We make small moulded and formed components, and want our first complete toy: a building kit for a wheeled humanoid robot, for children from eight up.
It will be sold through toy shops and used indoors on smooth, level floors.

1. We plan 50,000 kits a year at a middle toy price. Cost matters, but the robot must survive play.
2. The child builds it at home with a small screwdriver and a spanner. We do any soldering or pressing before packing.
3. With its arms hanging, it must be no more than 320 mm high, 280 mm wide and 180 mm deep, and weigh under 1 kg with cells.
4. It drives forwards and backwards and turns, at 0.2 m/s or more. Switched off, it stays upright and does not roll away.
5. Steered from the phone, each whole arm swings at least 120 degrees fore and aft, and rises at least 120 degrees from hanging. Elbows and wrists must move too, and hold their pose.
6. Each hand takes our 8 mm hexagonal stick, which weighs 15 g, and the arm must lift it.
7. Children are rough. The robot must bear 30 N pressed down on its shoulders and a 10 N pull at a hand, and turning a wheel by hand must not harm the drive.
8. It runs on AA cells (IEC LR6, up to 14.5 x 50.5 mm). Their door opens only with a tool and its screw stays with it. A cell put in backwards must do no harm.
9. A phone steers it over Bluetooth. It stops if the link is lost, and a switch on the body cuts all drives. Eyes and chest light up.
10. It must pass EN 71-1 and IEC 62115.
11. We can't machine parts one by one, and have no gear-cutting line.

## Design

**1. Staying upright with the power off**

A two-wheeled balancer would look good, but it falls over when switched off. I put one large wheel outside each leg and idle rollers under toe and heel, 68 mm ahead of the wheel axis and 41 mm behind it.

Six rigid contacts would rock on any floor, so the heel rollers are sprung. Each spring gives 0.196 N/mm x 8.2 mm = 1.6 N. Together they press the robot onto its toes with 3.2 N x 41 mm = 130 N mm. Its weight with the arms held back tips it the other way with an estimated 80 N mm. The heels move 2 mm down and 0.6 mm up, then meet stops.

**2. Slow wheels that do not roll away**

A size 130 motor runs at 9600 rpm, so the wheel needs a large reduction. A plain spur train could be driven backwards by the wheel. I use a worm first, then two spur stages: 24 x 30/12 x 30/14 = 128.6 to 1. That gives 75 rpm unloaded, and a 78 mm tyre then runs at 0.305 m/s on 6 V and at 0.305 x 4.8 / 6 = 0.244 m/s on tired cells at 4.8 V. A last pair of 32/12 would fit the same centres, but reach only 0.196 m/s there, too slow even without load. At 4.8 V, a tyre under 64 mm would miss 0.2 m/s too.

Stalled torque is 4.5 mN m x 128.6 x 0.35 efficiency = 0.20 N m. The gearbox stands upright in the shin, and one gearbox design serves both legs.

**3. A child's hand on the wheel**

A worm that holds the robot still also locks the wheel against a twisting hand, and the teeth would pay for it. So the output gear drives its hub through six sprung ridges. The spring presses with 3.7 N/mm x 4.3 mm = 16 N at 6 mm radius, on flanks 30 degrees from the axis. Slip is estimated at 0.35 N m, above the motor's stall and below the 0.60 N m that the teeth should bear.

A 4 mm hexagonal axle carries the wheel. Half of the 30 N load acts 24.5 mm beyond the bearing: 15 x 24.5 / 6.7 mm³ = 55 MPa, which is easy for steel, as even soft grades yield only at about 200 MPa.

**4. Which arm joints get motors**

The phone has to move only the whole arm. Powered elbows would add two servos and raise the all-stalled current from 4.2 to 5.4 A for nothing that was asked. So there are two 9 g servos at each shoulder, one for swing and one for lift.

The stick sits 142 mm from the lift axis and needs 0.015 x 9.81 x 0.142 = 0.021 N m. With the arm itself, the estimate is 0.05 N m, against 0.12 working and 0.18 stalled. A squeezed O-ring holds the elbow. A sprung tongue clicks into 24 flutes at the wrist.

**5. Keeping the pull off the servo**

A 10 N sideways pull at the hand bends the shoulder with 10 x 0.142 = 1.4 N m. On the servo's own spline, 4.3 mm at its root with a 2 mm hole, that is about 190 MPa, and plastic breaks. So each servo sits in a holder whose end wall carries a 9.2 mm neck between a disc and a collar. The same moment gives about 20 MPa there, where damp PA6-GF30 bears about 100, and the spline passes only torque.

**6. Cells, board and leads in one chest**

Four AA cells in series give 6 V. Stacked two by two, their bay would leave 1.9 mm behind the torso's seam, where the leads turn. Side by side in the back it leaves 16.6 mm. The 60 x 54 mm board stands behind the chest, so switch and chest lamp sit on it directly.

Each cell's plus end reaches its contact through a 6.4 mm gap in a rib. A reversed cell's flat end stops at the rib, so no current flows.

The slide switch carries only the gate current of the main transistor. A 2.6 A resettable fuse guards the supply, and each servo and wheel motor has its own. Every motor lead is pressed into a 0.9 mm slot, narrower than the 1.1 mm wire, which takes a pull off the plugs.

**7. Legs that are built but do not bend**

Thigh, shin and a strut styled as a spring form a triangle at each knee. With 15 N on one hip, 36 mm behind the knee, the strut takes 15 x 36 / 55 = 10 N. The hip works harder, because the tyre stands 55 mm outside the torso's wall: 15 x 0.055 = 0.8 N m. A square tapered peg takes this, drawn in by one screw that sees about 0.8 / 0.0085 = 94 N. The torso's halves close on the peg, so hips and shoulders need no screws from outside.

**Making**

- **Shells:** injection-moulded ABS, mostly 1.6 mm thick with 1.5 degrees of draft, parted at the seams. Screws enter from one side. Tubes run past the seam to set-back bosses, so one 8 mm screw fits every shell.
- **Servo holders, turntables and arm flanges:** PA6 with 30 % glass, for stiffness in thin walls. Slides form their recesses and necks.
- **Gears:** moulded, so nothing is cut. Acetal meets PA6 at every mesh.
- **Tyres and hand liners:** TPE. The tyres are 2.2 % smaller than the rim and stretch on.
- **Trims and most pads:** hollow round pegs pressed into eight-sided holes, whose corners take up the squeezed plastic.
- **Metal:** axle cold headed with a rolled thread, contacts stamped from strip, springs wound.
- **Bought:** motors, servos, cells, switch, lamps, screws, nuts, gear pins, O-rings, and the cell door's insert and washer.

**Assembly**

1. Press pins and worms, solder contacts and board, close the gearboxes and press the axles through.
2. Close each thigh over its hip peg and strut. Lay gearbox, thigh and rollers in the outer shin, screw on the inner shin, add the knee pins and the shin pad, then fit the wheel and its lock nut.
3. Screw turntables and flanges onto the servos, and close these in their holders. Build the arms and the head.
4. Fit trims, belly panel, slider and board to the torso front.
5. Lay head, legs and shoulders into its notches. Plug on the arms and push the red latches home.
6. Plug in the leads, press them into their slots, screw on the back, insert the cells and close the door.

For service, the latches pull out to free the arms, whose leads unplug once the back is off, and the shells are held by screws, not glue.

**Check against the brief**

- Volume and trade: met; no piece is machined singly.
- Cost: not costed; this must be done before moulds are ordered.
- Home building: to be tested with children.
- Size: met, at 284 mm high over the upper arms, about 248 mm wide over the hands and 158 mm deep.
- Mass: met by estimate, 780 g.
- Speed: to be tested under load at 4.8 V. Unloaded it is 0.244 m/s there. At 0.2 m/s each wheel still has 0.20 x 4.8 / 6 x (1 - 0.2 / 0.244) = 0.029 N m, which is 0.029 / 0.039 = 0.74 N of push.
- Turning: to be tested. The rollers don't swivel and are dragged sideways: 1.9 x 68 + 3.2 x 41 = 260 N mm against 2.5 x 99 = 248 N mm at the tyres, each times its friction. If the tyres grip too little, the rollers must swivel.
- Upright when off: met by estimate. Not rolling away: to be tested, since the worm's 5.7 degree lead angle relies on friction.
- Arm travel: met. The lift joint takes the arm from 30 degrees aft to 140 fore and up, so its servo is ordered for 170 degrees of travel. The swing joint turns the arm by 156 degrees about an upright axis. By hand, elbows bend 58 degrees each way and wrists turn fully.
- Stick: lift met by estimate. The hand doesn't grip yet: at the liner its hole is 8 + 2 x 13 x tan 0.5° = 8.2 mm wide, and must be made narrower than the stick. Grip of hand, elbow and wrist to be tested.
- 30 N on the shoulders: axle met; everything else from shoulders to tyres to be tested.
- 10 N at the hand: neck met by estimate; everything else from hand to torso to be tested.
- Wheel turned by hand: to be tested.
- Cell door: met, by a screw that a 5 mm washer keeps behind its 2.9 mm hole. Reversed cell: met, with the contact 0.75 mm behind the rib's face.
- Phone link, switch and lights: switch and eye lamps are provided, but the board's circuit, with the phone link, and the chest lamp must still be added to the model. All to be tested. Stop on lost link: the phone signals ten times a second, and the controller is to stop wheels and arms after 0.5 s of silence, in which the robot rolls up to 0.305 x 0.5 = 0.15 m. This is still to be programmed and tested.
- EN 71-1: to be tested. IEC 62115: missed as long as a blocked servo can go on heating, and to be tested after that.

**Weak spots**

- The rollers take weight off the tyres. With the weight over the axle, heels carry 3.2 N and toes 1.9 N of 7.65 N, which leaves 2.5 N for grip. This robot is for level floors.
- Clutch slip depends strongly on friction, and grease could lower it below the motor's stall. Dry, a friction of 0.4 would raise it to 16 x 0.006 x tan(60° + 21.8°) = 0.67 N m, too much for the teeth. This stays open: slip must be measured, and the ridges' angle changed if it leaves 0.20 to 0.60 N m.
- The controller pauses under 4.8 V. Alkaline cells sag under load, so running time must be measured.

**Hot servos**

A blocked servo draws 0.6 A, too little to trip its fuse, so if its own 5 s cut-off fails, it goes on heating in a child's hands. Safety is missed here until each servo has a fuse that trips when it is blocked, even on tired cells, where it draws only 0.6 x 4.8 / 6 = 0.48 A.

Resettable fuses trip surely only at about twice the current they hold, so this one may hold 0.24 A at most, and it holds less when warm. Lifting the arm takes about 0.6 x 0.05 / 0.18 = 0.17 A, and the servo's own friction adds to that. So the current of a lifting and of a blocked servo must be measured before the fuse is chosen, and a test must show that this fuse still carries a lifting arm. The model doesn't have these fuses.

design.py (build123d, millimetres) builds the pieces and their assembly, and ends with product, the parts list, where each made piece names the folder of its shop programs. Its other words: bodies: what moves as one, the first standing still; joins: how the copies of a body hold; joints: a tree, each at 0 in the pose drawn; stops: copies that meet at the end of a range; couples: gears, screws, belts and cables; followers: pushed along until they touch; rolls: how it runs on the floor; springs: their two ends; cables: drawn only; order: each copy with the way it comes from, and how far; show: about six seconds of the product at work; along: threaded on before the wire is fixed; limbs: a latch, tab or flap that bends as part of its piece; yearly: how many are made in a year; spec: the ratings, loads, sizes and flows of such a product; drives: what moves each axis; tools: tool points with their payload. Part 1 of 3:

FILE: design.py
"""AIRO, a wheeled humanoid robot kit: moulded shells, two worm gearboxes and four micro servos."""

import functools
import math

from build123d import *


# ---------------------------------------------------------------- sizes

WALL, DRAFT, PLAY, TIGHT, CRUSH = 1.6, 1.5, 0.15, 0.05, 0.03  # TIGHT: interference of a snug fit; CRUSH: of each face that shells clamp
SEAT, PLATE, GLASS, FRAME = 0.5, -0.7, -1, -1.3  # below the skin: a trim's seat, a raised plate, the visor, a raised frame
PEG, PEG_TIGHT, PEG_DEPTH, COLLAR = 3.3, 0.09, 4.2, 6.4  # pads and trims have hollow round pegs, pressed into octagons, whose corners take up what is squeezed
BARB, TRIM_BACK = 0.35, SEAT - 0.16
PILOT, CLEAR, BOSS, WELL, FLOOR = 2.1, 2.9, 5.2, 5.6, 1.6  # for 2.6 mm tapping screws
SMALL_PILOT, SMALL_CLEAR = 1.8, 2.4  # for 2.2 mm tapping screws

# Skeleton
SEAM_Y, HEAD_Y = -6, -11  # where torso and head part
LEG_X = 62  # where each leg parts
AXLE, KNEE, HEEL, HIP = (-11, 39), (-42, 117), (39, 32), (SEAM_Y, 146)
TYRE_D, TYRE_W, TYRE_X, RIM_D, STRETCH = 78, 20, 89, 71.4, 0.022
TORSO_SIDE, HIP_SIDE = 46.5, 44.2
SWING_X, LIFT_Z = 62.1, 266
UPPER_ARM, FOREARM, ARM_OUT = 53, 68, 37
POSE = {1: (-60, 30, 48, 15), -1: (60, 62, 39, 0)}  # left and right: swing, lift, elbow, wrist
SWING, LIFT, ELBOW = (-76, 80), (-30, 140), 58  # ranges, from the arm hanging at the side

SHIN_SCREWS = {(-47.5, 93): 4, (-67, 21): 9, HEEL: 16}
THIGH_SCREWS = {(-27, 135): 2.5, (13, 133): 2.5}
TORSO_SCREWS = {(33, 226): 15, (-33, 226): 15, (33, 150): 12, (-33, 150): 12}
BELLY_SCREWS = {(30, 139): 9.5, (-30, 139): 9.5}
HEAD_SCREWS = {(12, 271): 8, (-12, 271): 8}
UPPER_SCREWS = {(38, -33): 8, (39, 3): 7}
FORE_SCREWS = {(48, 0): 0, (20, 0): 2}
CASE_SCREWS = {(-14, 103.2): 0, (-25.3, 30.7): 0, (-4, 57): 0}

# Pegs of pads and trims
SHIN_PAD_PEGS, SHIN_TRIM_PEGS = [(-33, 84), (-14, 70)], [(-32, 88), (-19, 50)]
THIGH_PEGS, FORE_PEGS = [(-18, 137), (3, 147)], [(31, 0), (39.5, 0)]
HEEL_PEGS = [(HEEL[0] + x, HEEL[1]) for x in (-9.5, 9.5)]
CHEST_PEGS, VISOR_PEGS, TURBINE_PEGS = [(18, 212), (-18, 212)], [(14, 244), (-14, 244), (0, 263.5)], [(35.5, 182), (25, 159)]

# Leg
ROLLER_R, ROLLER_W, ROLLER_PIN = 10.5, 5, 3
ROLLERS = {"toe": (-79, ROLLER_R), "heel": (30, ROLLER_R)}
# Each heel roller is sprung with 1.6 N. Together they tip the robot onto its toe rollers with 130 N mm, against 80 from its weight with the arms held back.
# Heights are counted from the roller's axle
CHEEK_HALF, CHEEK_Z, CARRIER_HALF, CARRIER_HEAD, HEEL_TRAVEL = 4.5, (2.8, 4.6), 6.5, (11.2, 15), (-2, 0.6)
HEEL_SPRING = {"wire": 0.4, "outer": 6, "active_coils": 6.5, "free_length": 20.2, "fitted_length": 12}
BAND_Y, BAND_W, BARB_Z = -60.2, 14, 9.5
STRUT_GAP, STRUT_LUGS, COILS = (19, 46), (11.5, 54), 8
KNEE_PIN, SPOKES, DOME_R, DOME_TOP = 6, 6, 60, 29.6

# Wheel drive, 24 x 30/12 x 30/14 = 128.6 to 1
WORM_MODULE, WORM_R, WORM_LENGTH, WORM_TEETH = 0.6, 3, 11.5, 24
MODULE, PINION, IDLER_TEETH, IDLER_PINION, OUTPUT_TEETH, SHIFT, BACKLASH = 0.7, 12, 30, 14, 30, 0.3, 0.16
MOTOR_Y, MOTOR_Z, WORM_Z = -14, 71, 61
CASE_HALF, CASE_WALL, BEARING_D, BEARING_END, JOURNAL = 9.8, 1.5, 10, 12.5, 6.6
AXLE_AF, AXLE_LENGTH, AXLE_HEAD, AXLE_THREAD, HUB_FLOOR, GEAR_PIN = 4, 50.5, (6.4, 1.6), (3, 7), 2, 2
WORM_START, SHAFT_END, TAG_X, LID_BOSS, HUB_END = 2.1, 9.5, 8, 1.2, BEARING_END + 0.3
BASE_BOSS, BASE_BOSS_D = 0.7, 4  # the gears run against these bosses, and their gates lie outside them
# The output gear drives its hub through six sprung ridges. They slip at about 0.35 N m: the motor stalls at 0.20, and the teeth yield at 0.60
OUTPUT_FACE, CLUTCH_D, CLUTCH_WEB, CLUTCH_Z, RIDGES, RIDGE_HIGH, RIDGE_FLANK = (-2.4, 3.2), 15.8, 0.3, 2.1, 6, 0.7, 30
CLUTCH_SPRING = {"wire": 1, "outer": 12, "active_coils": 2, "free_length": 11.3, "fitted_length": 7}
CLUTCH_SEAT = CLUTCH_WEB - CLUTCH_SPRING["fitted_length"]
WORM_WHEEL = (MOTOR_Y - WORM_R - WORM_MODULE * WORM_TEETH / 2, WORM_Z)
CASE = ([(-33, 23.5, 6), (3.2, 23.5, 12), (3, 61, 3), (-2, 67, 2), (-2, 110.5, 3), (-26, 110.5, 3), (-26, 73, 1.5), (-34, 69, 4), (-39.5, 46, 8)], (CASE_HALF, 0.15, 0.8))

# Shoulder module: x along the servo's spline, z through its thickness, the socket below
HOLDER_X, HOLDER_Y, HOLDER_Z, SPLIT_Z = (-19, 13), 13, 8, -6.25
SPLINE_Y, SPLINE_D, SPLINE_ROOT, SPLINE_L, SPLINE_TEETH = 5.5, 4.8, 4.3, 3.2, 20  # 9 g micro servo without ears: 22.5 x 12.2 x 22.7
SERVO_X, SERVO_W, SERVO_T, TOWER_X, LEAD_X, CEILING = (-17.4, 5.3), 22.5, 12.2, 9.3, -15.6, 6.2  # its lead leaves the narrow side at the spline's end
# Each horn runs in the holder's end wall, between its disc and a collar, so that the spline passes only torque
BEARING_Y, BEARING_X, NECK_D, COLLAR_D, COLLAR_L, NECK_PLAY = (-7, 11.4), 11.2, 9.2, 11.6, 1.6, 0.2
SOCKET, SOCKET_DEPTH, PLUG, PLUG_REACH, PLUG_ROOM = 13.4, 7.5, 13.46, 5.3, 10  # square taper of hips and shoulders, at the socket's mouth
PEG_WALL, PEG_FLANGE, PEG_WEDGE = 3.3, 3, 2  # the torso's thickened wall there, the flange behind it, and the angle at which they wedge
LOOP_X, SLIT_X, LUG_X, HOLDER_EARS, EAR_TOP = -4, 3.6, 10.2, [(-21.6, 7.5), (-21.6, -7.5)], 1
LATCH_Z, LATCH_HALF, LATCH_BARB, LATCH_PLAY = (-13.2, -11.3), 4.2, 0.7, 0.1
TABLE_PLUG, TABLE_RIB = SOCKET - PLAY, (13.24, 1)  # the turntable's plug, and its ribs: across their crests, and wide
HORN_GAP, DISC, FLANGE_D, FLANGE_SQUARE, FLANGE_TURN = 0.08, 2, 28, 12, 45
LOWER_TOP = LIFT_Z - HOLDER_Z - SOCKET_DEPTH - DISC - HORN_GAP
SHOULDER_Z = LOWER_TOP - HOLDER_X[1]

# The elbow is held by a squeezed O-ring
ELBOW_PIN, ELBOW_DISC, CAP_X = 6.8, 11, 40.2
TONGUE_X, TONGUE_W, TONGUE_T, TONGUE_GAP, DETENT_X, DETENT_R, DETENT_LIFT, FLUTES = (57.2, 65.2), 4.8, 1.1, 1.1, (56.5, 59.5), 6.6, 0.3, 24
WRIST_PEG, WRIST_RIB, CLAW_HEX, STICK_AF, TUBE_AF = 8.4, 54.6, 21, 8, 10.4
LINER_PEGS, LINER_SEAT, LINER_GAP, LINER_TIGHT = [(26, 10.6), (26, -10.6)], (17.7, 22.2), 0.25, 0.45

# Torso
LENS, LENS_D, LENS_HOLE, LENS_DEPTH = (0, 210), 18.6, 15, 4.5
SWITCH, SWITCH_TRAVEL, SWITCH_PINS, SWITCH_DRILL, SLIDER_Z = (0, 175), 4, (-4.7, 0, 4.7), 1.6, 32.2
SLIDER_WAY = 20 + SWITCH_TRAVEL + 0.8  # longer than the stroke, so that the switch reaches its own ends
TURBINE, VENT, DISH, BLADES = (29.5, 170), (11, 17.5), 2.6, 8
WIRE_NOTCHES, WIRE_PITCH, WIRE_DEEP, LEG_WIRE_X, LEG_WIRE_PITCH, SPOUT = (180, 198), 3.4, 1.7, 19, 2.4, (117.4, 120.5)  # each wire is pressed into a slot of its own
BOARD, BOARD_SIZE, BOARD_Z = (0, 191), (60, 54), 18
BOARD_HOLES = [(15, 168), (-15, 168), (26, 214), (-26, 214)]
SOCKETS = {"cells": (12.3, 202), "left eye": (17, 213), "right eye": (8, 213), "left swing": (26, 198), "right swing": (-26, 198),
           "left lift": (26, 180), "right lift": (-26, 180), "left wheel": (24, 169), "right wheel": (-24, 169)}  # on the board's back
BAY, BAY_SIZE, BAY_FLOOR, DOOR_Z = (0, 190), (59.6, 58.2), 18.2, 33.4  # four IEC LR6 cells, 14.5 x 50.5
CELL_PITCH, CELL_Z = 14.7, 25.6
# The door has a tongue below and a captive screw above, which runs in a brass insert
DOOR_SCREW, DOOR_CUP, DOOR_SINK, DOOR_EAR, DOOR_TONGUE, KEEPER, INSERT = (0, 224.5), 7.6, 2.2, 9.6, (14, 3), (5, 0.5), (3.5, 4)
WIRE_D, WIRE_SLOT, TAG_L = 1.1, 0.95, 5  # the slots are narrower than the wires, and take a pull off the plugs
# Each cell has a spring of 5 N at its minus end. Its plus end meets a pip 0.75 behind a rib, whose gap passes only the nub, so that a reversed cell makes no contact
STRIP, CONTACT_HIGH, CONTACT_BARB, PIP_D, PIP_HIGH, KEY_RIB, PLUS_GAP, MINUS_GAP = 0.4, 15, 0.45, 2.2, 1, (1, 2.2), 6.4, 9.3
CELL_SPRING = {"wire": 0.5, "outer": 5.4, "active_coils": 4.5, "free_length": 10, "fitted_length": 6}
NECK_HALF, NECK_DEPTH, LAMP = 8, 4.85, (11.7, 253.5)

# Each sculpted half is an outline (x, y, rounding) and the levels (height, outline or inset, rounding) above it.
# Leg: x is the robot's y, y its z, and heights run out from the leg's seam.
TOE = ([(-98, 4.6, 3), (-99, 24, 9), (-75, 35.5, 2), (-51, 36.6, 1), (-51, 4.6, 1), (-74, 4.6, 0)],
       ((13, 10, 15.5, 15.5, 21.5, 21.5), None, 1.5),
       (lambda x, y: 24.6 - 0.21 * y, [(-89, 6), (-87, 19), (-74, 34.1), (-52, 35.2), (-52, 6), (-74, 6)], 0.6))
FOOT = ([(-60, 4, 1), (-60, 40.5, 1.5), (38, 41.5, 2), (38, 28, 3), (29, 22, 2), (29, 7.5, 2), (-52, 4, 0)],
        (lambda x, y: 26.2 - 0.17 * y - 0.012 * x, None, 1.2))
SHIN_EDGE = [(-45, 32, 1), (-53, 62, 14), (-56, 86, 12), (-53.5, 103, 2), (-27, 103, 4), (3, 76, 14), (15, 52, 6), (15, 32, 1)]
SHIN_FACET = [(-43.5, 33), (-50, 62), (-52.5, 86), (-51, 102), (-27.3, 102.2), (2.2, 75.5), (10, 51.5), (10, 33)]
SHIN = {"inner": (SHIN_EDGE, (6.5, None, 0.8), (11, SHIN_FACET, 1),
                  (19, [(-22.5, 35), (-36.5, 60), (-41, 86), (-39, 99.5), (-28.5, 99.5), (-1, 73), (-2, 52), (-12.5, 35)], 1)),
        "outer": (SHIN_EDGE, (6.5, None, 0.8), (11, SHIN_FACET, 1),
                  (15, [(-35, 35), (-44, 62), (-48, 86), (-47, 101.4), (-27.8, 101.4), (1.4, 75), (4, 51), (1.5, 35)], 1))}
# The ridge runs over the knee and down the shin's front, and flares into the foot
KNEE_RIDGE = ([(-57, 38.5, 0), (-48.4, 42.5, 6), (-54.5, 62, 14), (-57.5, 86, 12), (-55.2, 101, 3), (-60, 118, 10), (-54, 135, 9), (-37, 141.5, 5), (-31, 130, 3), (-31, 98, 2), (-41, 34, 0), (-57, 34, 0)],
              (6, None, 1.2))
KNEE_R, KNEE_HALF, HEEL_R, HEEL_HALF = 14, 17.5, 20.5, 26
THIGH = ([(2, 170, 3), (-25, 160, 14), (-39, 140, 6), (-40, 127, 3), (-51, 123, 5), (-49, 108.5, 5), (-30, 111, 6), (6, 115, 14), (25, 131, 8), (18, 154, 8)],
         (9, None, 1), (12.5, 2.2, 0.8))
STRUT_FOOT, STRUT_LEAN, STRUT_TUBE = (40.5, 50), 20, 6
SHIN_PAD = ([(-39, 101, 4), (-47, 95, 5), (-43, 66, 12), (-31, 42, 4), (-17, 48, 8), (1, 73, 10), (-22, 95, 8)],
            (2, None, 0.6), (6.5, [(-36, 93), (-39, 89), (-35, 67), (-27, 51), (-20, 54), (-8, 73), (-25, 89)], 0.8))
THIGH_PAD = ([(4, 159, 8), (-20, 153, 11), (-34, 134, 8), (-28, 122, 7), (0, 125, 12), (17, 144, 9)], (1.8, None, 0.5), (5.5, 2.6, 1.2))
SHIN_TRIM = [(-33, 98, 4), (-39, 91, 4), (-34, 61, 14), (-21, 41, 6), (-10, 47, 7), (-1.5, 67, 12), (-18, 87, 10)]


def both(half):
    """An outline from its right half."""
    return [*half, *((-x, *rest) for x, *rest in reversed(half))]


def twice(*heights):
    return (*heights, *reversed(heights))


# Torso and head: x across, y up, heights out from the seam.
TORSO_EDGE = both([(10, 118, 8), (30, 120, 12), (43.2, 146, 16), (TORSO_SIDE + 0.4, 186, 14), (TORSO_SIDE - 0.1, 248, 2), (33, 249, 1.5), (31, 236.5, 1)])
TORSO_FRONT = (TORSO_EDGE,
               (twice(4, 5, 11, 17, 12, 12, 12), both([(10, 118.4), (29.7, 120.4), (42.8, 146.2), (46.4, 186), (46, 246), (33.5, 246.5), (31.4, 236.1)]), 4),
               (twice(18, 15, 21, 26, 20, 22, 22.5), both([(9.5, 126), (26, 128), (38.5, 150), (43, 188), (43, 236), (33.6, 236.2), (30, 235.2)]), 4),
               (twice(30, 28.5, 31, 34, 29.5, 31, 32), both([(8, 146), (17, 147), (24, 160), (25, 190), (25, 223), (20, 225), (14, 225)]), 9),
               (36, both([(3, 168), (5, 169), (7, 174), (8, 190), (8, 207), (6, 209), (3, 209)]), 2))
TORSO_BACK = (TORSO_EDGE,
              (twice(8, 9, 20, 26, 24, 24, 24), both([(10, 118.4), (29.7, 120.4), (42.5, 146.2), (46.1, 186), (45.7, 243.5), (33.7, 244), (31.7, 235.8)]), 5),
              (35, both([(9, 139), (26, 140), (37, 153), (39, 186), (39, 232), (33.8, 232.6), (31.9, 231.9)]), 2.5))
HIP_BEAM = (both([(HIP_SIDE, HIP[1] - 12.5, 2), (HIP_SIDE, HIP[1] + 12.5, 2)]), (12, None, 2))
HEAD_EDGE = both([(26, 236.8, 4), (29.5, 258, 12), (26, 278.6, 11), (8, 281.4, 8)])
CREST, CREST_REACH = both([(7.5, 270, 0), (6.5, 283, 1.5)]), {"front": 7, "back": 14}
HEAD = {"front": (HEAD_EDGE, (twice(11, 14, 9, 10), None, 6), (twice(16.5, 23, 18, 20), both([(24.5, 237.7), (26.5, 255), (23.5, 271), (7.5, 274.5)]), 5),
                  (26, both([(12, 247), (14, 254), (12, 260), (4, 261)]), 5)),
        "back": (HEAD_EDGE, (13, None, 7), (25, both([(20, 242), (22, 257), (19, 272), (6, 274)]), 4))}
EAR_Z, EAR_R, EAR_X, EAR_CAP = 258.5, 13.5, 30.5, 9.8
VISOR_SEAT = both([(20.5, 239.8, 2.5), (23, 252, 8), (21, 266, 6), (7, 268, 6)])
CHIN = 3  # the visor's skirt hangs down this far in front of the chin
VISOR = [(x, y - CHIN * (y < 240), r) for x, y, r in VISOR_SEAT]
EYE = [(5.5, 251.5, 2), (13, 249.8, 4), (18.5, 254.5, 2), (16, 257, 2.5), (7.5, 256, 3)]
CHEST_PLATE = both([(12, 188, 12), (30, 191, 9), (40.5, 199, 3), (39.5, 231, 3)])
CHEST_FRAME = both([(10, 194, 10), (28, 200, 9), (37, 217, 4), (31, 224, 5), (10, 225.5, 9)])
CHEST_TRIM = both([(9, 198, 9), (24, 203, 8), (31, 216, 3), (26, 220.5, 4), (9, 222, 8)])
TURBINE_TRIM = [(23.5, 184, 4), (39, 186.5, 2), (40.5, 172, 6), (39, 159, 4), (27, 154, 3), (21.5, 156.5, 2), (20, 172, 6)]
BELLY_PLATE = both([(8.5, 153.5, 3), (13.5, 170, 5), (13.5, 183.5, 3)])
BELLY_SHIELD = both([(3.5, 157.5, 3), (7, 167.5, 2)])
BELLY = both([(27, 110, 0), (26, 128, 6), (23, 148.5, 2)])

# Upper arm: x outward, y up the arm from the lift axis, heights out from its seam.
UPPER_SHELL = ([(29, 18, 2), (48, 14, 2), (53, 6.5, 3), (53, -37, 3), (49, -46, 1.5), (23, -46, 2), (19, -24, 9), (24, 1, 8)],
               ((9, 9, 11, 11, 9, 7, 9, 8), None, 1.5),
               ((13.5, 12.5, 17, 19, 14, 14.5, 20.5, 18), [(31.5, 17), (45, 13.5), (47, 1), (47, -28), (46, -45.2), (30, -45.2), (29, -24), (30, 0)], 1.5),
               (21.5, [(35, -8), (41, -8), (43, -12), (43, -23), (41, -27), (35, -27), (33, -23), (33, -12)], 1.5))
BARREL_R, BARREL_X, PAD_X = 14.5, 15.4, 49.5
EYE_R, EYE_X, EYE_WALL, CAP_R = 10.5, (29, 40), 2.8, 12.3
UPPER_PAD = [(4.5, -6, 6), (-15, -9.5, 12), (-34.5, -6, 6), (-34.5, 6, 6), (-15, 9.5, 12), (4.5, 6, 6)]
UPPER_PAD_FORM = (UPPER_PAD, (3.8, None, 0.4), (5.6, 1.5, 0.8))


def lengthwise(half):
    """An outline from its upper half."""
    return [*((x, -y, *rest) for x, y, *rest in half), *reversed(half)]


# Forearm: x along it from the elbow, heights out from its seam.
FORE_EDGE = lengthwise([(6, 13, 1.5), (33, 24.5, 18), (59, 13.5, 1.5)])
FORE = {"outer": (FORE_EDGE, (4, None, 1.5), (twice(9, 11.5, 10.8), lengthwise([(7, 10.5), (33, 18), (58, 10.5)]), 2), (14.5, lengthwise([(22, 7.5), (35, 11.5), (48, 7.5)]), 1.2)),
        "inner": (FORE_EDGE, (4, None, 1.5), (twice(12.5, 12, 10.8), lengthwise([(7, 9), (32, 17.5), (58, 9.5)]), 1.2), (14.5, lengthwise([(16, 6.5), (31, 14), (43, 9)]), 1))}
FORE_PAD = (lengthwise([(25, 6, 5), (35, 10, 6), (45.5, 6.5, 5)]), (1.2, None, 0.3), (2.8, 1.2, 0.5))
WRIST_R = 10

# Claw: x along the forearm, y outward.
CLAW_HALF = 15
CLAW_BACK = [(2.3, -15.5, 0), (0.3, -5.5, 0), (0.1, 0, 0), (0.3, 5.5, 0), (2, 12.5, 2.5), (25, 26, 5), (49, 8.5, 0)]
CLAW_PALM = [(44, 2.5, 0), (26, 16, 3), (14, 8.5, 2), (11.2, 3, 2), (10.5, -15.5, 0)]

# ---------------------------------------------------------------- helpers for moulded shapes

def lean(depth, degrees=DRAFT):
    return abs(depth) * math.tan(math.radians(degrees))


def inset(outline, by):
    """The outline with each side moved inward, and its roundings to match."""
    p = [Vector(q[0], q[1]) for q in outline]
    turn = math.copysign(1, sum(a.cross(b).Z for a, b in zip(p, p[1:] + p[:1])))
    out = []
    for i, q in enumerate(outline):
        a, b = (Vector(0, 0, turn).cross(v).normalized() for v in (p[i] - p[i - 1], p[(i + 1) % len(p)] - p[i]))
        moved = p[i] + (a + b) * (by / (1 + a.dot(b)))
        out.append((moved.X, moved.Y, *(r and max(r - by * a.cross(b).Z * turn / (1 + a.dot(b)), 0.3) for r in q[2:])))
    return out


def share(rounding, side):
    """The part of a side that a corner's rounding takes: half at most, and no sliver is left."""
    return rounding / side if rounding < 0.45 * side else 0.5


def shares(outline):
    return [tuple(share(q[2], math.dist(q[:2], o[:2])) if len(q) > 2 else 0 for o in (outline[i - 1], outline[(i + 1) % len(outline)])) for i, q in enumerate(outline)]


def spans(points, cuts, closed=True):
    """Control points of the lines and corner curves along a polygon."""
    out = []
    for i, (p, (before, after)) in enumerate(zip(points, cuts)):
        k = (i + 1) % len(points)
        start = p + (points[k] - p) * after
        if before and after:
            out.append([p + (points[i - 1] - p) * before, p, start])
        if (closed or k) and after + cuts[k][0] < 0.999:
            out.append([start, points[k] + (p - points[k]) * cuts[k][0]])
    return out


def patched(rings, cuts, rounds):
    """A solid through rings of points, with rounded corners along and between the rings."""
    faces, columns = [], list(zip(*(spans(ring, cuts) for ring in rings)))
    for column in columns:
        rails = [spans(list(rail), rounds, closed=False) for rail in zip(*column)]
        for net in zip(*rails):
            corners = [net[0][0], net[0][-1], net[-1][-1], net[-1][0]]
            flat = len(net) == len(net[0]) == 2 and abs((corners[1] - corners[0]).cross(corners[2] - corners[0]).normalized().dot(corners[3] - corners[0])) < 1e-9
            faces.append(Face(Wire.make_polygon(corners)) if flat else Face.make_bezier_surface([list(rail) for rail in net]))
    for end in (0, -1):
        faces.append(Face(Wire([Edge.make_bezier(*c[end]) if len(c[end]) > 2 else Edge.make_line(*c[end]) for c in columns])))
    return Solid(Shell(faces))


def pillow(form, wall=0.0):
    """A sculpted half on z = 0; with wall, the room that far inside it, which reaches 1 below the seam."""
    outline, rings, radii = form[0], [[Vector(x, y) for x, y, _ in form[0]]], []
    for height, shape, radius in form[1:]:
        below = [(p.X, p.Y) for p in rings[-1]]
        heights = lambda flat: [height(*q[:2]) for q in flat] if callable(height) else height if isinstance(height, tuple) else [height] * len(flat)
        if shape is None:
            shape = [inset(below, lean(h - p.Z))[i] for i, (h, p) in enumerate(zip(heights(below), rings[-1]))]
        elif not isinstance(shape, list):
            shape = inset(below, shape)
        rings.append([Vector(q[0], q[1], h) for q, h in zip(shape, heights(shape))])
        radii.append(radius)
    top = height if callable(height) else lambda x, y: height
    if wall:
        n = len(outline)
        turn = math.copysign(1, sum(a.cross(b).Z for a, b in zip(rings[0], rings[0][1:] + rings[0][:1])))
        facets = [[(b[(i + 1) % n] - a[i]).cross(b[i] - a[(i + 1) % n]).normalized() * turn for i in range(n)] for a, b in zip(rings, rings[1:])]
        facets.append([Vector(top(0, 0) - top(1, 0), top(0, 0) - top(0, 1), 1).normalized()] * n)
        moved = []
        for k, ring in enumerate(rings):
            moved.append([])
            for i, p in enumerate(ring):
                normals = [f[j] for f in facets[max(k - 1, 0):k + 1] for j in (i - 1, i)]
                a, b, c = (sum((m * m.dot(e) for m in normals), e * 0.04) for e in (Vector(1, 0, 0), Vector(0, 1, 0), Vector(0, 0, 1)))
                pull = sum(normals, Vector()) * (-1.01 * wall / a.dot(b.cross(c)))
                moved[-1].append(p + Vector(pull.dot(b.cross(c)), pull.dot(c.cross(a)), pull.dot(a.cross(b))))
        rings = moved
        rings[0] = [Vector(x, y, -1) for x, y, _ in inset(outline, wall - lean(1))]
        rings[1] = [Vector(*inset(outline, wall + lean(p.Z))[i][:2], p.Z) if form[1][1] is None else p for i, p in enumerate(rings[1])]
    crown = lambda x, y: Vector(x, y, top(x, y) - wall)
    rings[-1] = [crown(p.X, p.Y) for p in rings[-1]]
    middle = sum(rings[-1], Vector()) / len(outline)
    reach = min(radii[-1] / (sum((p - middle).length for p in rings[-1]) / len(outline)), 0.6)
    rings.append([p + (middle - p) * reach for p in rings[-1]] if len(outline) < 5 or len(form) > 3 else [crown(x, y) for x, y in inset([(p.X, p.Y) for p in rings[-1]], min(radii[-1], 1))])
    gaps = [sum((p - q).length for p, q in zip(a, b)) / len(a) for a, b in zip(rings, rings[1:])]
    rounds = [(0, 0), *((share(r, a), share(r, b)) for r, a, b in zip(radii, gaps, gaps[1:])), (0, 0)]
    rounds[-2] = (rounds[-2][0], 1)
    return patched(rings, shares(outline), rounds)


def slab(outline, z0, z1, draft=DRAFT):
    """The outline on z0, drawn to z1 and narrowing on the way."""
    rings = [[Vector(q[0], q[1], z) for q in shape] for z, shape in ((z0, outline), (z1, inset(outline, math.copysign(lean(z1 - z0, abs(draft)), draft))))]
    return patched(rings, shares(outline), [(0, 0), (0, 0)])


def oblong(x, y, width, height, rounding=0.0):
    return [(x + i * width / 2, y + j * height / 2, rounding) for i, j in ((-1, -1), (1, -1), (1, 1), (-1, 1))]


def post(at, d, z0, z1, draft=1.0):
    """A round post or hole of diameter d on z0, narrowing toward z1."""
    base, height = Plane((*at, z0), x_dir=(0.6, 0.8, 0), z_dir=(0, 0, z1 - z0)), abs(z1 - z0)
    return Solid.make_cone(d / 2, d / 2 - height * math.tan(math.radians(draft)), height, base) if draft else Solid.make_cylinder(d / 2, height, base)


def turned(profile, at=Plane.XY):
    """A profile of (radius, height, rounding) turned about the plane's normal."""
    points = [at.from_local_coords((0, -q[0], q[1])) for q in profile]
    edges = [Edge.make_bezier(*s) if len(s) > 2 else Edge.make_line(*s) for s in spans(points, shares(profile))]
    return Solid.revolve(Face(Wire(edges)), 360, Axis(at.origin, at.z_dir))


def drum(at, radius, height, edge, wall=0.0):
    """A drafted barrel on z = 0 with a bevelled end, or the room inside it."""
    r, h, e = radius - wall, height - wall, edge - 0.5 * wall
    return turned([(0, -bool(wall)), (r, -bool(wall)), (r - lean(h), h - e, 0.5), (r - lean(h) - e, h, 0.5), (0, h)], Plane.XY.move(Pos(*at)))


def union(first, *others):
    return first.fuse(*others) if others else first


def upper(shape, z=0.0):
    """What lies above that height."""
    return shape - Solid.make_box(900, 900, 200, Plane((-450, -450, z - 200)))


def along_x(y=0.0, z=0.0):
    return Plane((0, y, z), x_dir=(0, 1, 0), z_dir=(1, 0, 0))


def rod(radius, start, end, at):
    return turned([(0, start), (radius, start), (radius, end), (0, end)], at)


def half_rod(radius, start, end, y=0.0, z=0.0):
    """The part above z of a round bar along x that lies on the seam, with drafted ends."""
    return rod(radius, start - 1, end + 1, along_x(y)) & slab(oblong((start + end) / 2, y, end - start, 2 * radius + 4), z, radius + 1, 1)


def polygon(at, across_flats, sides=6):
    r = across_flats / 2 / math.cos(math.pi / sides)
    return [(at[0] + r * math.sin(2 * math.pi * k / sides), at[1] - r * math.cos(2 * math.pi * k / sides), 0) for k in range(sides)]


def oval(at, width, height):
    return [(at[0] + 0.54 * width * math.cos(a), at[1] + 0.54 * height * math.sin(a), 99) for a in (math.pi * (k + 0.5) / 4 for k in range(8))]


def flipped(outline):
    return [(-q[0], *q[1:]) for q in reversed(outline)]


def skin(form, at):
    """The height of a form's skin over that place."""
    return max(p.Z for p, _ in form.find_intersection_points(Axis((*at, -5), (0, 0, 1))))


def cut(*shapes):
    add(shapes, mode=Mode.SUBTRACT, clean=False)


def join(*shapes):
    add(shapes, clean=False)


def hollow(room, *standing):
    """Takes the room out of the piece, and leaves the bosses and ribs that stand in it."""
    cut(room.cut(*standing))


def bosses(screws):
    return [post(at, BOSS, z, 45, -0.7) for at, z in screws.items()]


def pilots(screws, form):
    return [post(at, PILOT, z - 0.5, max(z + 7.4, skin(form, at) - 3), 0.5) for at, z in screws.items()]


def tubes(screws):
    return [post(at, WELL + 2.4, -z - 1, 45, -0.6) for at, z in screws.items()]


def screw_wells(screws):
    """Runs the tubes on past the seam to their bosses, and opens them for screw and driver."""
    join(*(post(at, WELL + 2.4, -z - 1, 0, -0.6) for at, z in screws.items()))
    cut(*(post(at, WELL, FLOOR - z, 50, -0.6) for at, z in screws.items()), *(post(at, BOSS + 2 * PLAY, -z, -z - 1.5, -8) for at, z in screws.items()))
    cut(*(post(at, CLEAR, -z - 0.5, FLOOR + 0.5 - z, 0) for at, z in screws.items()))


def collars(places, form):
    return [post(at, COLLAR, skin(form, at) - PEG_DEPTH, 45, -1) for at in places]


def peg_holes(places, form):
    return [slab(polygon(at, PEG, 8), skin(form, at) - PEG_DEPTH - 2, 45, 0) for at in places]


def pegs(places, form, top):
    """Hollow pegs with a lead-in, as deep as the collars in that form."""
    r = (PEG + PEG_TIGHT) / 2
    return [turned([(0.75, z - PEG_DEPTH), (r - 0.3, z - PEG_DEPTH), (r, z - PEG_DEPTH + 0.6), (r, z + 0.2), (r + lean(top - z, 0.7), top), (0, top), (0, z - 1.5), (0.7, z - 1.5)], Plane((*at, 0)))
            for at in places for z in [skin(form, at)]]


def funnel(at, d, mouth, way, deep=0.4):
    """The lead-in of a hole that runs that way from its mouth."""
    return post(at, d + 2 * deep + 0.2, mouth - 0.1 * way, mouth + (deep + 0.1) * way, 45)


def taper_socket(at, mouth, floor):
    """The square taper that takes a plug, with its lead-in."""
    way = math.copysign(1, floor - mouth)
    return [slab(oblong(*at, SOCKET, SOCKET, 0.8), mouth, floor, 1), slab(oblong(*at, SOCKET + 1, SOCKET + 1, 1.3), mouth - 0.1 * way, mouth + 0.5 * way, 45)]


def taper_plug(mouth, tip):
    return slab(oblong(0, 0, PLUG, PLUG, 1), mouth, tip, 1)


def gear(teeth, module, shift, z0, z1):
    """An involute spur gear, 20 degrees, with a tooth on +x."""
    pitch, angle = teeth * module / 2, math.radians(20)
    base, root, tip = pitch * math.cos(angle), pitch - (1.25 - shift) * module, pitch + (0.95 + shift) * module
    involute = lambda a: math.tan(a) - a
    half = lambda r: (module * (math.pi / 2 + 2 * shift * math.tan(angle)) - BACKLASH / 2) / (2 * pitch) + involute(angle) - involute(math.acos(min(base / r, 1)))
    edges = []
    for k in range(teeth):
        at = lambda r, side, n=k: Vector(r, 0, z0).rotate(Axis.Z, math.degrees(2 * math.pi * n / teeth + side * half(r)))
        edges += [Edge.make_three_point_arc(at(root, -1), at(pitch, -1), at(tip, -1)), Edge.make_line(at(tip, -1), at(tip, 1)),
                  Edge.make_three_point_arc(at(tip, 1), at(pitch, 1), at(root, 1)), Edge.make_line(at(root, 1), at(root, -1, k + 1))]
    return Solid.extrude(Face(Wire(edges)), (0, 0, z1 - z0))


def mirrored(shape, about=Plane.XY):
    with BuildPart() as piece:
        join(shape.mirror(about))
    return piece.part


# ---------------------------------------------------------------- legs

STRUT_PLACE = Pos(*STRUT_FOOT) * Rot(0, 0, 90 + STRUT_LEAN)


@functools.cache
def shin_form(side, wall=0.0):
    socket = STRUT_PLACE * half_rod(STRUT_TUBE - wall, -2, STRUT_GAP[0] + bool(wall), z=-bool(wall))
    return union(pillow(FOOT, wall), pillow(TOE, wall), pillow(SHIN[side], wall), pillow(KNEE_RIDGE, wall),
                 drum(KNEE, KNEE_R, KNEE_HALF, 3, wall), drum(HEEL, HEEL_R, HEEL_HALF, 2, wall), socket, *([] if wall else [drum(KNEE, KNEE_R + 1.3, 8.4, 2)]))


@functools.cache
def thigh_form(wall=0.0):
    return union(pillow(THIGH, wall), STRUT_PLACE * half_rod(STRUT_TUBE - wall, STRUT_GAP[1] - bool(wall), 79, z=-bool(wall)))


def strut_window(along):
    return STRUT_PLACE * slab(oblong(along, 0, 7, 3.6), 2, 8, 0)


HEEL_PLACE = Pos(*ROLLERS["heel"])
HEEL_SEAT = CARRIER_HEAD[1] + HEEL_SPRING["fitted_length"]


def shin_openings(grow=0.0):
    """Where thigh, gearbox, rollers and the heel's carrier pass through the shin's wall."""
    heel = [post((0, 0), 2 * (ROLLER_R + 1.2 + grow), -1, CHEEK_Z[0] + grow), slab(oblong(0, 0, 2 * (CHEEK_HALF + PLAY + 0.05 + grow), 2 * CARRIER_HEAD[0]), -1, CHEEK_Z[1] + PLAY + grow, 0.6),
            slab(oblong(0, sum(HEEL_TRAVEL) / 2, ROLLER_PIN + 1.2 + 2 * grow, 8 + 2 * grow, 1.5), -1, ROLLER_W / 2 + 4.4 + grow, 1)]
    return [pillow(THIGH, -PLAY - grow), slab(inset(CASE[0], -0.3 - grow), -1, CASE_HALF + PLAY + grow, 1),
            post(ROLLERS["toe"], 2 * (ROLLER_R + 0.7 + grow), -1, ROLLER_W / 2 + 0.3 + grow), *(HEEL_PLACE * room for room in heel)]


def heel_ribs():
    """They guide the carrier, stop its head both ways, and seat its spring."""
    down, up, gap = CARRIER_HEAD[0] + HEEL_TRAVEL[0], CARRIER_HEAD[1] + HEEL_TRAVEL[1], CHEEK_HALF + PLAY + 0.05
    ribs = [*(slab(oblong(s * (gap + 0.7), down - 0.05 - long / 2, 1.4, long), 0, 30, -0.6) for s, long in ((1, 12), (-1, 5))), slab(oblong(0, 10, 1.4, 13), CHEEK_Z[1] + PLAY, 30, -0.6),
            slab(oblong(0, up + 0.7, 8.6, 1.3), 0, 30, -0.6), slab(oblong(0, HEEL_SEAT + 0.1, 8.6, 2.4), 0, 30, -0.6)]
    room = rod(HEEL_SPRING["outer"] / 2 + 0.3, CARRIER_HEAD[1], HEEL_SEAT, Plane.ZX)
    return [HEEL_PLACE * (rib - room) for rib in ribs]


def axle_opening(grow=0.0):
    return post(AXLE, BEARING_D + 0.1 + grow, CASE_HALF - 1, 30, -0.6)


@functools.cache
def shin(side):
    form, toe, places = shin_form(side), ROLLERS["toe"], SHIN_PAD_PEGS if side == "outer" else SHIN_TRIM_PEGS + HEEL_PEGS
    seats = [post(AXLE, BEARING_D + 3.2, CASE_HALF + PLAY, 30, -1), post(WORM_WHEEL, 8, CASE_HALF + PLAY, 30, -1),
             post(KNEE, KNEE_PIN + 3, THIGH[-1][0] + PLAY, 30, -1), post(toe, ROLLER_PIN + 3, ROLLER_W / 2 + 0.3, 30, -1),
             slab(oblong(toe[0], toe[1] - 4.4, 3, 5.6), ROLLER_W / 2 + 0.6, 30, -1), *heel_ribs()]
    with BuildPart() as piece:
        join(form)
        hollow(shin_form(side, WALL), *seats, *collars(places, form), *(bosses if side == "outer" else tubes)(SHIN_SCREWS))
        cut(*shin_openings())
        cut(*peg_holes(places, form), strut_window(STRUT_LUGS[0]), post(KNEE, KNEE_PIN, 10, 30, 0), post(toe, ROLLER_PIN + 0.3, 2, skin(form, toe) - 2.4, 0.5),
            post(WORM_WHEEL, 5.3, CASE_HALF, SHIN[side][-1][0] - WALL - 0.2, 1), slab(oblong(BAND_Y - BAND_W / 2, BARB_Z, BAND_W + 0.2, 2.2), 20, 26, 0))
        if side == "outer":
            cut(*pilots(SHIN_SCREWS, form), axle_opening())
        else:
            screw_wells(SHIN_SCREWS)
            cut(post(AXLE, BEARING_D + 0.1, CASE_HALF, 16, 0.6))
    return piece.part


def make_left_outer_shin():
    return shin("outer")


def make_right_outer_shin():
    return mirrored(shin("outer"))


def make_right_inner_shin():
    return shin("inner")


def make_left_inner_shin():
    return mirrored(shin("inner"))


@functools.cache
def thigh(side):
    form, top = thigh_form(), THIGH[-1][0]
    inside = [*bosses(THIGH_SCREWS), *collars(THIGH_PEGS, form)] if side == "outer" else tubes(THIGH_SCREWS)
    with BuildPart() as piece:
        join(form)
        hollow(thigh_form(WALL), post(KNEE, KNEE_PIN + 3, top - 4, 20, -1), *inside)
        cut(post(KNEE, KNEE_PIN, 5, 20, 0), strut_window(STRUT_LUGS[1]))
        if side == "outer":
            cut(*pilots(THIGH_SCREWS, form), *peg_holes(THIGH_PEGS, form))
        else:
            screw_wells(THIGH_SCREWS)
            join(slab(oblong(*HIP, SOCKET + 3.6, SOCKET + 3.6, 2.5), top - 0.5, top + PLUG_REACH))  # the hip's socket
            cut(*taper_socket(HIP, top + PLUG_REACH, top), post(HIP, CLEAR, 8, top + 1, 0))
    return piece.part


def make_left_outer_thigh():
    return thigh("outer")


def make_right_outer_thigh():
    return mirrored(thigh("outer"))


def make_right_inner_thigh():
    return thigh("inner")


def make_left_inner_thigh():
    return mirrored(thigh("inner"))


def pad(form, places, under):
    """A hollow cover, pegged to the flat top of a shell."""
    z = skin(under, places[0])
    with BuildPart() as piece:
        join(Pos(0, 0, z) * pillow(form))
        cut(Pos(0, 0, z) * pillow(form, 1.3))
        join(*pegs(places, under, z + form[-1][0] - 1))
    return piece.part


def make_left_shin_pad():
    return pad(SHIN_PAD, SHIN_PAD_PEGS, pillow(SHIN["outer"]))


def make_right_shin_pad():
    return mirrored(make_left_shin_pad())


def make_left_thigh_pad():
    return pad(THIGH_PAD, THIGH_PEGS, pillow(THIGH))


def make_right_thigh_pad():
    return mirrored(make_left_thigh_pad())


def vents(at, width, height, hub, z0, z1):
    """Three windows between the spokes of a turbine."""
    spokes = [Pos(*at) * Rot(0, 0, a) * slab(oblong(0, -10, 1.5, 20), z0 - 1, z1 + 1, 0) for a in (0, 120, 240)]
    return slab(oval(at, width, height), z0, z1, 0).cut(post(at, hub, z0 - 2, z1 + 2, 0), *spokes).solids()


def make_right_shin_trim():
    z, at = SHIN["inner"][-1][0], (-18.5, 63)
    with BuildPart() as piece:
        join(Pos(0, 0, z) * pillow((SHIN_TRIM, (0.8, None, 0.2), (1.7, 0.8, 0.3))), slab(oval(at, 19, 24), z + 1, z + 2.4, 20))
        cut(*vents(at, 15, 19.5, 7.5, z + 1.15, z + 3), post((-34, 93), 1.6, z + 1.1, z + 3, -10))
        join(*pegs(SHIN_TRIM_PEGS, pillow(SHIN["inner"]), z + 0.5))
    return piece.part


def make_left_shin_trim():
    return mirrored(make_right_shin_trim())


def make_knee_pin():
    """Passes through shin and thigh, and snaps behind the thigh's boss; its ramps let it be prised out. The prongs bend over their whole length, by 1.8 %."""
    r, end = (KNEE_PIN + TIGHT) / 2, THIGH[-1][0] - 4 - KNEE_HALF
    barb = [(r, end - 0.1), (r + BARB, end - 0.1 - BARB), (r + BARB, end - 0.35 - BARB), (r - 0.3, end - 1.5)]
    with BuildPart() as piece:
        join(turned([(0, 2.4), (4, 2.4), (4.8, 1.1), (7.2, 1.1), (7.6, 1.8), (9.4, 1.8), (10, 1), (10.05, 0), (r, 0), *barb, (0, end - 1.5)]))
        cut(*(slab(oblong(0, s * 1.65 * r, 4 * r, 2 * r), end - 2.5, end - 0.05, 0) - post((0, 0), 2 * r - 0.06, end, end - 3, 0) for s in (1, -1)))
        cut(slab(oblong(0, 0, 1.4, 4 * r), end - 2.5, 0, 0.6), post((0, 0), 3.5, end - 2.5, 0.6, 0.8))
    return piece.part


def make_heel_cap():
    with BuildPart() as piece:
        join(turned([(3, 4), (3.6, 4.6), (10.5, 4.6), (11, 3.9), (12.5, 3.9), (16.4, 1.1), (16.5, 0), (15, 0), (12, 2.4), (4.5, 2.9), (4.4, 0), (2.9, 0)]))
        join(*(Pos(-HEEL[0], -HEEL[1], -HEEL_HALF) * peg for peg in pegs(HEEL_PEGS, drum(HEEL, HEEL_R, HEEL_HALF, 2), HEEL_HALF + 3.2)))
    return piece.part


def flank(z, out):
    return TOE[-1][0](0, z) + out


def arch(out, top, low, rounding):
    """The section of the toe, that far out from its flanks."""
    return both([(flank(low, out), low, 0), (flank(top, out), top, rounding)])


def make_toe_band():
    with BuildPart() as piece:
        join(pillow((arch(2.7, 39.4, 4.2, 1.2), (BAND_W - 1.6, 0.25, 0.3), (BAND_W, arch(1.4, 38.1, 4.5, 0), 0.15))))
        room = slab(arch(0.2, 36.55, 2, 0.8), -1, BAND_W + 1, 0.6)
        barb = [(flank(BARB_Z, -0.95), BARB_Z + 0.9, 0), (flank(BARB_Z, -0.95), BARB_Z + 0.3, 0), (flank(BARB_Z, 1.2), BARB_Z - 1.6, 0), (flank(BARB_Z, 1.2), BARB_Z + 0.9, 0)]
        hollow(room, slab(barb, -2, BAND_W + 2, 0), slab(flipped(barb), -2, BAND_W + 2, 0))
    return piece.part


def make_strut():
    """A rigid brace with the look of a coil spring; x runs along it."""
    start, end = STRUT_GAP[0] + 0.3, STRUT_GAP[1] - 0.3
    pitch, middle = (end - start) / COILS, sum(STRUT_LUGS) / 2
    coils = [p for k in range(COILS) for x in [start + (k + 0.5) * pitch] for p in ((2, x - 1.1), (6.5, x - 0.9, 0.9), (6.5, x + 0.9, 0.9), (2, x + 1.1))]
    with BuildPart() as piece:
        join(turned([(0, coils[0][1]), *coils, (0, coils[-1][1])], along_x()))
        for z in (1.6, -1.6):
            join(slab(oblong(middle, 0, STRUT_LUGS[1] - STRUT_LUGS[0] + 8, 7.8), 0, z), *(slab(oblong(x, 0, 6.7, 11.6), 0, z) for x in STRUT_LUGS))
            join(slab(oblong((start + end) / 2, 0, end - start - pitch, 1.8), 0, 3 * z))
    return piece.part


def make_roller():
    w, r = ROLLER_W / 2, ROLLER_PIN / 2
    half = [(0, w + 4), (r - 0.4, w + 4), (r - 0.05, w + 3.5), (r, w), (2.3, w), (2.4, 1), (ROLLER_R - 2.3, 1), (ROLLER_R - 2.1, w), (ROLLER_R - 0.8, w, 0.6)]
    with BuildPart() as piece:
        join(turned([*half, (ROLLER_R, 0), *((q[0], -q[1], *q[2:]) for q in reversed(half))]))
    return piece.part


def make_heel_carrier():
    """Half a fork: two are pressed together round the heel's roller, and carry its spring on their spigot."""
    (low, high), middle = CARRIER_HEAD, sum(CARRIER_HEAD) / 2
    with BuildPart() as piece:
        join(slab(oblong(0, middle, 2 * CARRIER_HALF, high - low), 0, CHEEK_Z[1], 0.6), slab(both([(CHEEK_HALF, -3.6, 3), (CHEEK_HALF, middle, 0)]), *CHEEK_Z, 0.6))
        join(upper(turned([(0, middle), (2.4, middle), (2.4, high + 2.2), (1.8, high + 3), (0, high + 3)], Plane.ZX)))
        join(turned([(0, 0.5), (0.9, 0.5), (0.9, -2.2), (0.65, -2.6), (0, -2.6)], Plane((4, middle, 0))))
        cut(post((0, 0), ROLLER_PIN + 0.3, 0, 6, 0), funnel((0, 0), ROLLER_PIN + 0.3, CHEEK_Z[0], 1, 0.3), post((-4, middle), 1.71, -1, 3, 0), slab(oblong(0, middle, 4, 1.5), 5, 1.6, 1))
    return piece.part

def coil(spring):
    with BuildPart() as piece:
        with BuildSketch():
            Circle(spring["outer"] / 2)
            Circle(spring["outer"] / 2 - spring["wire"], mode=Mode.SUBTRACT)
        extrude(amount=spring["fitted_length"])
    return piece.part


def make_heel_spring():
    return coil(HEEL_SPRING)


# ---------------------------------------------------------------- wheels and their drives

def wheel_form(wall=0.0):
    """A dished disc with six domed spokes, z outward."""
    r, dish_z, hub_z = RIM_D / 2 - wall, 16.6 - wall, 23.6 - wall
    lip = [(r - 0.15, dish_z)] if wall else [(r - 0.2, TYRE_W - 0.4), (r - 1.6, TYRE_W - 0.4), (r - 1.9, dish_z, 0.8)]
    dish = turned([(0, -bool(wall)), (r - 0.25 + 0.5 * bool(wall), -bool(wall)), (r, TYRE_W / 2), *lip, (6.6 - wall, dish_z), (6.4 - wall, hub_z, 0.5), (0, hub_z)])
    dome = Solid.make_sphere(DOME_R - wall, Plane((0, 0, DOME_TOP - DOME_R), x_dir=(-1, 0, 0)), 0, 90) & post((0, 0), 2 * r - 2, 12, 40, 0)
    wedge = lambda angle: dome & Rot(0, 0, angle) * slab(inset([(10.5, -3.6, 1.2), (38, -13, 1.2), (38, 13, 1.2), (10.5, 3.6, 1.2)], wall), 13, 31, 4)
    return union(dish, *(wedge(360 * (k + 0.5) / SPOKES) for k in range(SPOKES)))


AXLE_START = LEG_X - TYRE_X - HUB_END
WHEEL_FLOOR = AXLE_START + AXLE_LENGTH + 0.3  # clear of the hexagon's end, so that the nut clamps wheel, clutch hub and spring seat


def axle_seat(tight, mouth):
    """A hexagon that grips the axle at one end and opens toward its mouth."""
    return slab(polygon((0, 0), AXLE_AF - 0.09), tight, mouth, -0.5)


def make_wheel():
    tip, floor = LEG_X + HUB_END - TYRE_X, WHEEL_FLOOR
    with BuildPart() as piece:
        join(wheel_form())
        hollow(wheel_form(WALL), *(Rot(0, 0, 360 * k / SPOKES) * slab(oblong(20, 0, 36, 1.5), 18, 6, 0.7) for k in range(SPOKES)), post((0, 0), 12, 23, floor + 0.2, 1))
        join(post((0, 0), 7.6, tip, 15, -0.7))
        cut(axle_seat(floor, tip - 1), funnel((0, 0), AXLE_AF + 0.5, tip, 1, 0.2), post((0, 0), 9, floor + HUB_FLOOR, 24, -1), post((0, 0), AXLE_THREAD[0] + 0.2, floor - 1, 21, 0))
    return piece.part


def make_tyre():
    # Drawn as moulded; stretched over the rim, it grows by 1.3 in diameter, which the heel's spring takes up
    r, bore = TYRE_D / 2, RIM_D / 2 * (1 - STRETCH)
    with BuildPart() as piece:
        join(turned([(bore + 0.1, 0), (r - 0.15, 0, 0.8), (r, TYRE_W / 2), (r - 0.15, TYRE_W, 0.8), (bore - 0.1, TYRE_W)]))
    return piece.part


def idler_place():
    """Where the idler meshes with both the output gear and the worm wheel's pinion."""
    to_output, to_worm, line = MODULE * (IDLER_PINION + OUTPUT_TEETH) / 2, MODULE * (PINION + IDLER_TEETH) / 2, Vector(WORM_WHEEL) - Vector(AXLE)
    angle = math.degrees(math.acos((to_output ** 2 + line.length ** 2 - to_worm ** 2) / (2 * to_output * line.length)))
    return tuple(Vector(AXLE) + line.normalized().rotate(Axis.Z, angle) * to_output)[:2]


IDLER = idler_place()
MOTOR_AXIS = Plane((MOTOR_Y, MOTOR_Z, 0), x_dir=(1, 0, 0), z_dir=(0, -1, 0))


def case_notch(grow=0.0):
    """The way out for the motor's leads."""
    return slab(oblong(-2.5, 101, 4, 3.6 + grow), -1, 1.4 + grow)


def case_half(side):
    form, ceiling, pins = pillow(CASE), CASE_HALF - CASE_WALL, (WORM_WHEEL, IDLER)
    # The rear cradle is narrow, and leaves room at both sides for the motor's tags and leads
    cradles = [slab(oblong(MOTOR_Y, MOTOR_Z + y, width, 1.7), ceiling + 1, 0, 0.7) for y, width in ((-0.85, 26), (25.9, 13))]
    rests = [slab(oblong(MOTOR_Y, MOTOR_Z + y, 26, 1.4), ceiling + 1, 7.6) for y in (6, 19)]
    boss_d, boss_z = (BASE_BOSS_D, ceiling - BASE_BOSS) if side == "base" else (5.2, ceiling - LID_BOSS)
    inside = [*(bosses if side == "base" else tubes)(CASE_SCREWS), *(post(at, boss_d, boss_z, 12, -1) for at in pins)]
    with BuildPart() as piece:
        join(form, post(AXLE, BEARING_D, CASE_HALF - 0.5, BEARING_END), *(post(at, 5, CASE_HALF - 0.5, 11.6) for at in pins))
        hollow(pillow(CASE, CASE_WALL), *cradles, *rests, *inside)
        cut(rod(3.1, -1, 3, MOTOR_AXIS), rod(5.1, -27.6, -24, MOTOR_AXIS), case_notch(), post(AXLE, JOURNAL + 0.2, ceiling - 1, BEARING_END + 1, 0), funnel(AXLE, JOURNAL + 0.2, ceiling, 1, 0.3))
        if side == "base":  # the pins are pressed into the base, and the lid finds them with two funnels
            cut(*pilots(CASE_SCREWS, form), *(post(at, GEAR_PIN - TIGHT, ceiling - 1, 10.1, 0) for at in pins), *(funnel(at, GEAR_PIN - TIGHT, boss_z, 1, 0.3) for at in pins))
        else:
            screw_wells(CASE_SCREWS)
            cut(*(post(at, GEAR_PIN + 0.05, ceiling - 2, 10.1, 0) for at in pins), *(funnel(at, GEAR_PIN + 0.05, boss_z, 1, 0.7) for at in pins))
    return piece.part


def make_gearbox_base():
    return case_half("base")


def make_gearbox_lid():
    return mirrored(case_half("lid"))


GEAR_END = CASE_HALF - CASE_WALL - 0.2
GEAR_TOP = GEAR_END - BASE_BOSS


def make_worm():
    """One right-hand start; z runs along the motor's shaft, from the worm's upper end."""
    lead, root, tip = math.pi * WORM_MODULE, WORM_R - 1.2 * WORM_MODULE, WORM_R + 0.9 * WORM_MODULE
    half = lambda r: lead / 4 + 0.04 + (r - WORM_R) * math.tan(math.radians(20))
    with BuildPart() as piece:
        join(post((0, 0), 2 * tip, 0, WORM_LENGTH, 0))
        gap = Face(Wire.make_polygon([(r, 0, s * half(r)) for r, s in ((root, -1), (tip + 0.1, -1), (tip + 0.1, 1), (root, 1))]))
        turn = Solid.sweep(gap, Wire([Edge.make_helix(lead, lead, WORM_R)]), is_frenet=True)
        for k in range(1, 7):
            cut(Pos(0, 0, k * lead) * turn)
        cut(post((0, 0), 2 - TIGHT, -1, SHAFT_END - WORM_START, 0), funnel((0, 0), 2 - TIGHT, 0, 1, 0.3), post((0, 0), 1.1, 0, WORM_LENGTH + 1, 0))  # the shaft's end stops on the step
    return piece.part


def pin_bore():
    return [post((0, 0), GEAR_PIN + 0.15, -9, 9, 0), funnel((0, 0), GEAR_PIN + 0.15, GEAR_TOP, -1), funnel((0, 0), GEAR_PIN + 0.15, LID_BOSS - GEAR_END, 1)]


def make_worm_wheel():
    with BuildPart() as piece:
        join(gear(WORM_TEETH, WORM_MODULE, 0, -1.6, 1.6), gear(PINION, MODULE, SHIFT, 1.6, GEAR_TOP), post((0, 0), 4.8, -1.6, LID_BOSS - GEAR_END))
        cut(*pin_bore())
    return piece.part


def make_idler_gear():
    with BuildPart() as piece:
        join(gear(IDLER_PINION, MODULE, SHIFT, -3.4, 4.2), gear(IDLER_TEETH, MODULE, -SHIFT, 4.2, GEAR_TOP), post((0, 0), 4.8, -3.4, LID_BOSS - GEAR_END))
        cut(*pin_bore())
    return piece.part


def ridges(play=0.0):
    """The clutch's radial ridges, or with play their grooves."""
    bar = slab(oblong(CLUTCH_D / 2 - 1.9, 0, 3.6 + 4 * play, 2 + 2 * play), CLUTCH_Z + 0.1, CLUTCH_Z - RIDGE_HIGH - 2 * play, RIDGE_FLANK)
    return [Rot(0, 0, 360 * k / RIDGES) * bar for k in range(RIDGES)]


def make_output_gear():
    """Turns and slides on the clutch hub."""
    with BuildPart() as piece:
        join(gear(OUTPUT_TEETH, MODULE, -SHIFT, *OUTPUT_FACE))
        cut(post((0, 0), CLUTCH_D + 0.6, CLUTCH_Z, 4, -3), post((0, 0), CLUTCH_D - 0.8, CLUTCH_WEB, -3, -3), *ridges(0.03))
        join(post((0, 0), 9.4, CLUTCH_WEB, -3.5))
        cut(post((0, 0), JOURNAL + 0.2, -4, 4, 0), funnel((0, 0), JOURNAL + 0.2, CLUTCH_Z, -1, 0.3))
    return piece.part


def journal(side):
    """The profile of a hub's end, from the gearbox's wall outward."""
    return [(r, side * z) for r, z in ((JOURNAL / 2, GEAR_END), (JOURNAL / 2 - 0.04, HUB_END - 0.4), (JOURNAL / 2 - 0.4, HUB_END), (0, HUB_END))]


def make_clutch_hub():
    r, disc = JOURNAL / 2, CLUTCH_D / 2
    with BuildPart() as piece:
        join(turned([(0, CLUTCH_SEAT), (r - 0.4, CLUTCH_SEAT), (r - 0.08, CLUTCH_SEAT + 0.4), (r, CLUTCH_Z), (disc, CLUTCH_Z), (disc, CLUTCH_Z + 1.5), (4, CLUTCH_Z + 1.5), (3.9, GEAR_END), *journal(1)]))
        join(*ridges())
        cut(axle_seat(6, 14), axle_seat(-1, -14), slab(polygon((0, 0), AXLE_AF - 0.09), -1, 6, 0), funnel((0, 0), AXLE_AF + 0.5, HUB_END, -1, 0.2))
    return piece.part


def make_spring_seat():
    r = CLUTCH_SPRING["outer"] / 2
    spigot = [(JOURNAL / 2 + 0.1, CLUTCH_SEAT), (JOURNAL / 2 + 0.3, CLUTCH_SEAT + 1.5), (r - 1.4, CLUTCH_SEAT + 1.5), (r - 1.1, CLUTCH_SEAT)]
    with BuildPart() as piece:
        join(turned([(0, CLUTCH_SEAT), *spigot, (r + 0.5, CLUTCH_SEAT), (r + 0.5, -GEAR_END), *journal(-1)]))
        cut(slab(polygon((0, 0), AXLE_AF - 0.09), CLUTCH_SEAT + 0.1, CLUTCH_SEAT - 2.8, 0), axle_seat(CLUTCH_SEAT - 2.8, -14), funnel((0, 0), AXLE_AF + 0.5, -HUB_END, 1, 0.2))
    return piece.part


def make_clutch_spring():
    return coil(CLUTCH_SPRING)


def make_axle():
    # It passes through clutch hub and spring seat, and a lock nut on its M3 thread holds the wheel
    with BuildPart() as piece:
        with BuildSketch():
            RegularPolygon(AXLE_AF / 2, 6, major_radius=False)
        extrude(amount=AXLE_LENGTH)
        join(turned([(0, -AXLE_HEAD[1]), (AXLE_HEAD[0] / 2, -AXLE_HEAD[1], 0.4), (AXLE_HEAD[0] / 2, 0), (0, 0)]), post((0, 0), AXLE_THREAD[0], AXLE_LENGTH, AXLE_LENGTH + AXLE_THREAD[1], 0))
    return piece.part


def make_wheel_nut():
    with BuildPart() as piece:
        with BuildSketch():
            RegularPolygon(5.5 / 2, 6, major_radius=False)
        extrude(amount=2.4)
        join(post((0, 0), 5.2, 2.4, 4, 14))
        cut(post((0, 0), AXLE_THREAD[0], -1, 5, 0))
    return piece.part


def make_gear_pin():
    with BuildPart() as piece:
        Cylinder(GEAR_PIN / 2, 20, align=(Align.CENTER, Align.CENTER, Align.MIN))
        chamfer(piece.edges().filter_by(GeomType.CIRCLE), 0.2)
    return piece.part


def make_motor_can():
    """Size 130 motor: 20 x 15 x 25."""
    with BuildPart() as piece:
        with BuildSketch():
            Circle(10)
            Rectangle(20, 15, mode=Mode.INTERSECT)
        extrude(amount=-25)
        join(post((0, 0), 6, 0, 1.6, 0), post((0, 0), 10, -25, -27, 0))
        join(*(slab(oblong(s * TAG_X, 0, 0.4, 2), -25, -27.5, 0) for s in (1, -1)))  # solder tags
        cut(post((0, 0), 2.06, -20, 2, 0))
    return piece.part


def make_motor_shaft():
    # Its tip has a straight knurl of 2.15 that bites into the worm, drawn plain
    with BuildPart() as piece:
        join(turned([(0, -19.9), (1, -19.9), (1, SHAFT_END - 0.3), (0.7, SHAFT_END), (0, SHAFT_END)]))
    return piece.part


# ---------------------------------------------------------------- shoulder modules

HOLDER_MID, HOLDER_LONG = sum(HOLDER_X) / 2, HOLDER_X[1] - HOLDER_X[0]
SOCKET_Z = -HOLDER_Z - SOCKET_DEPTH
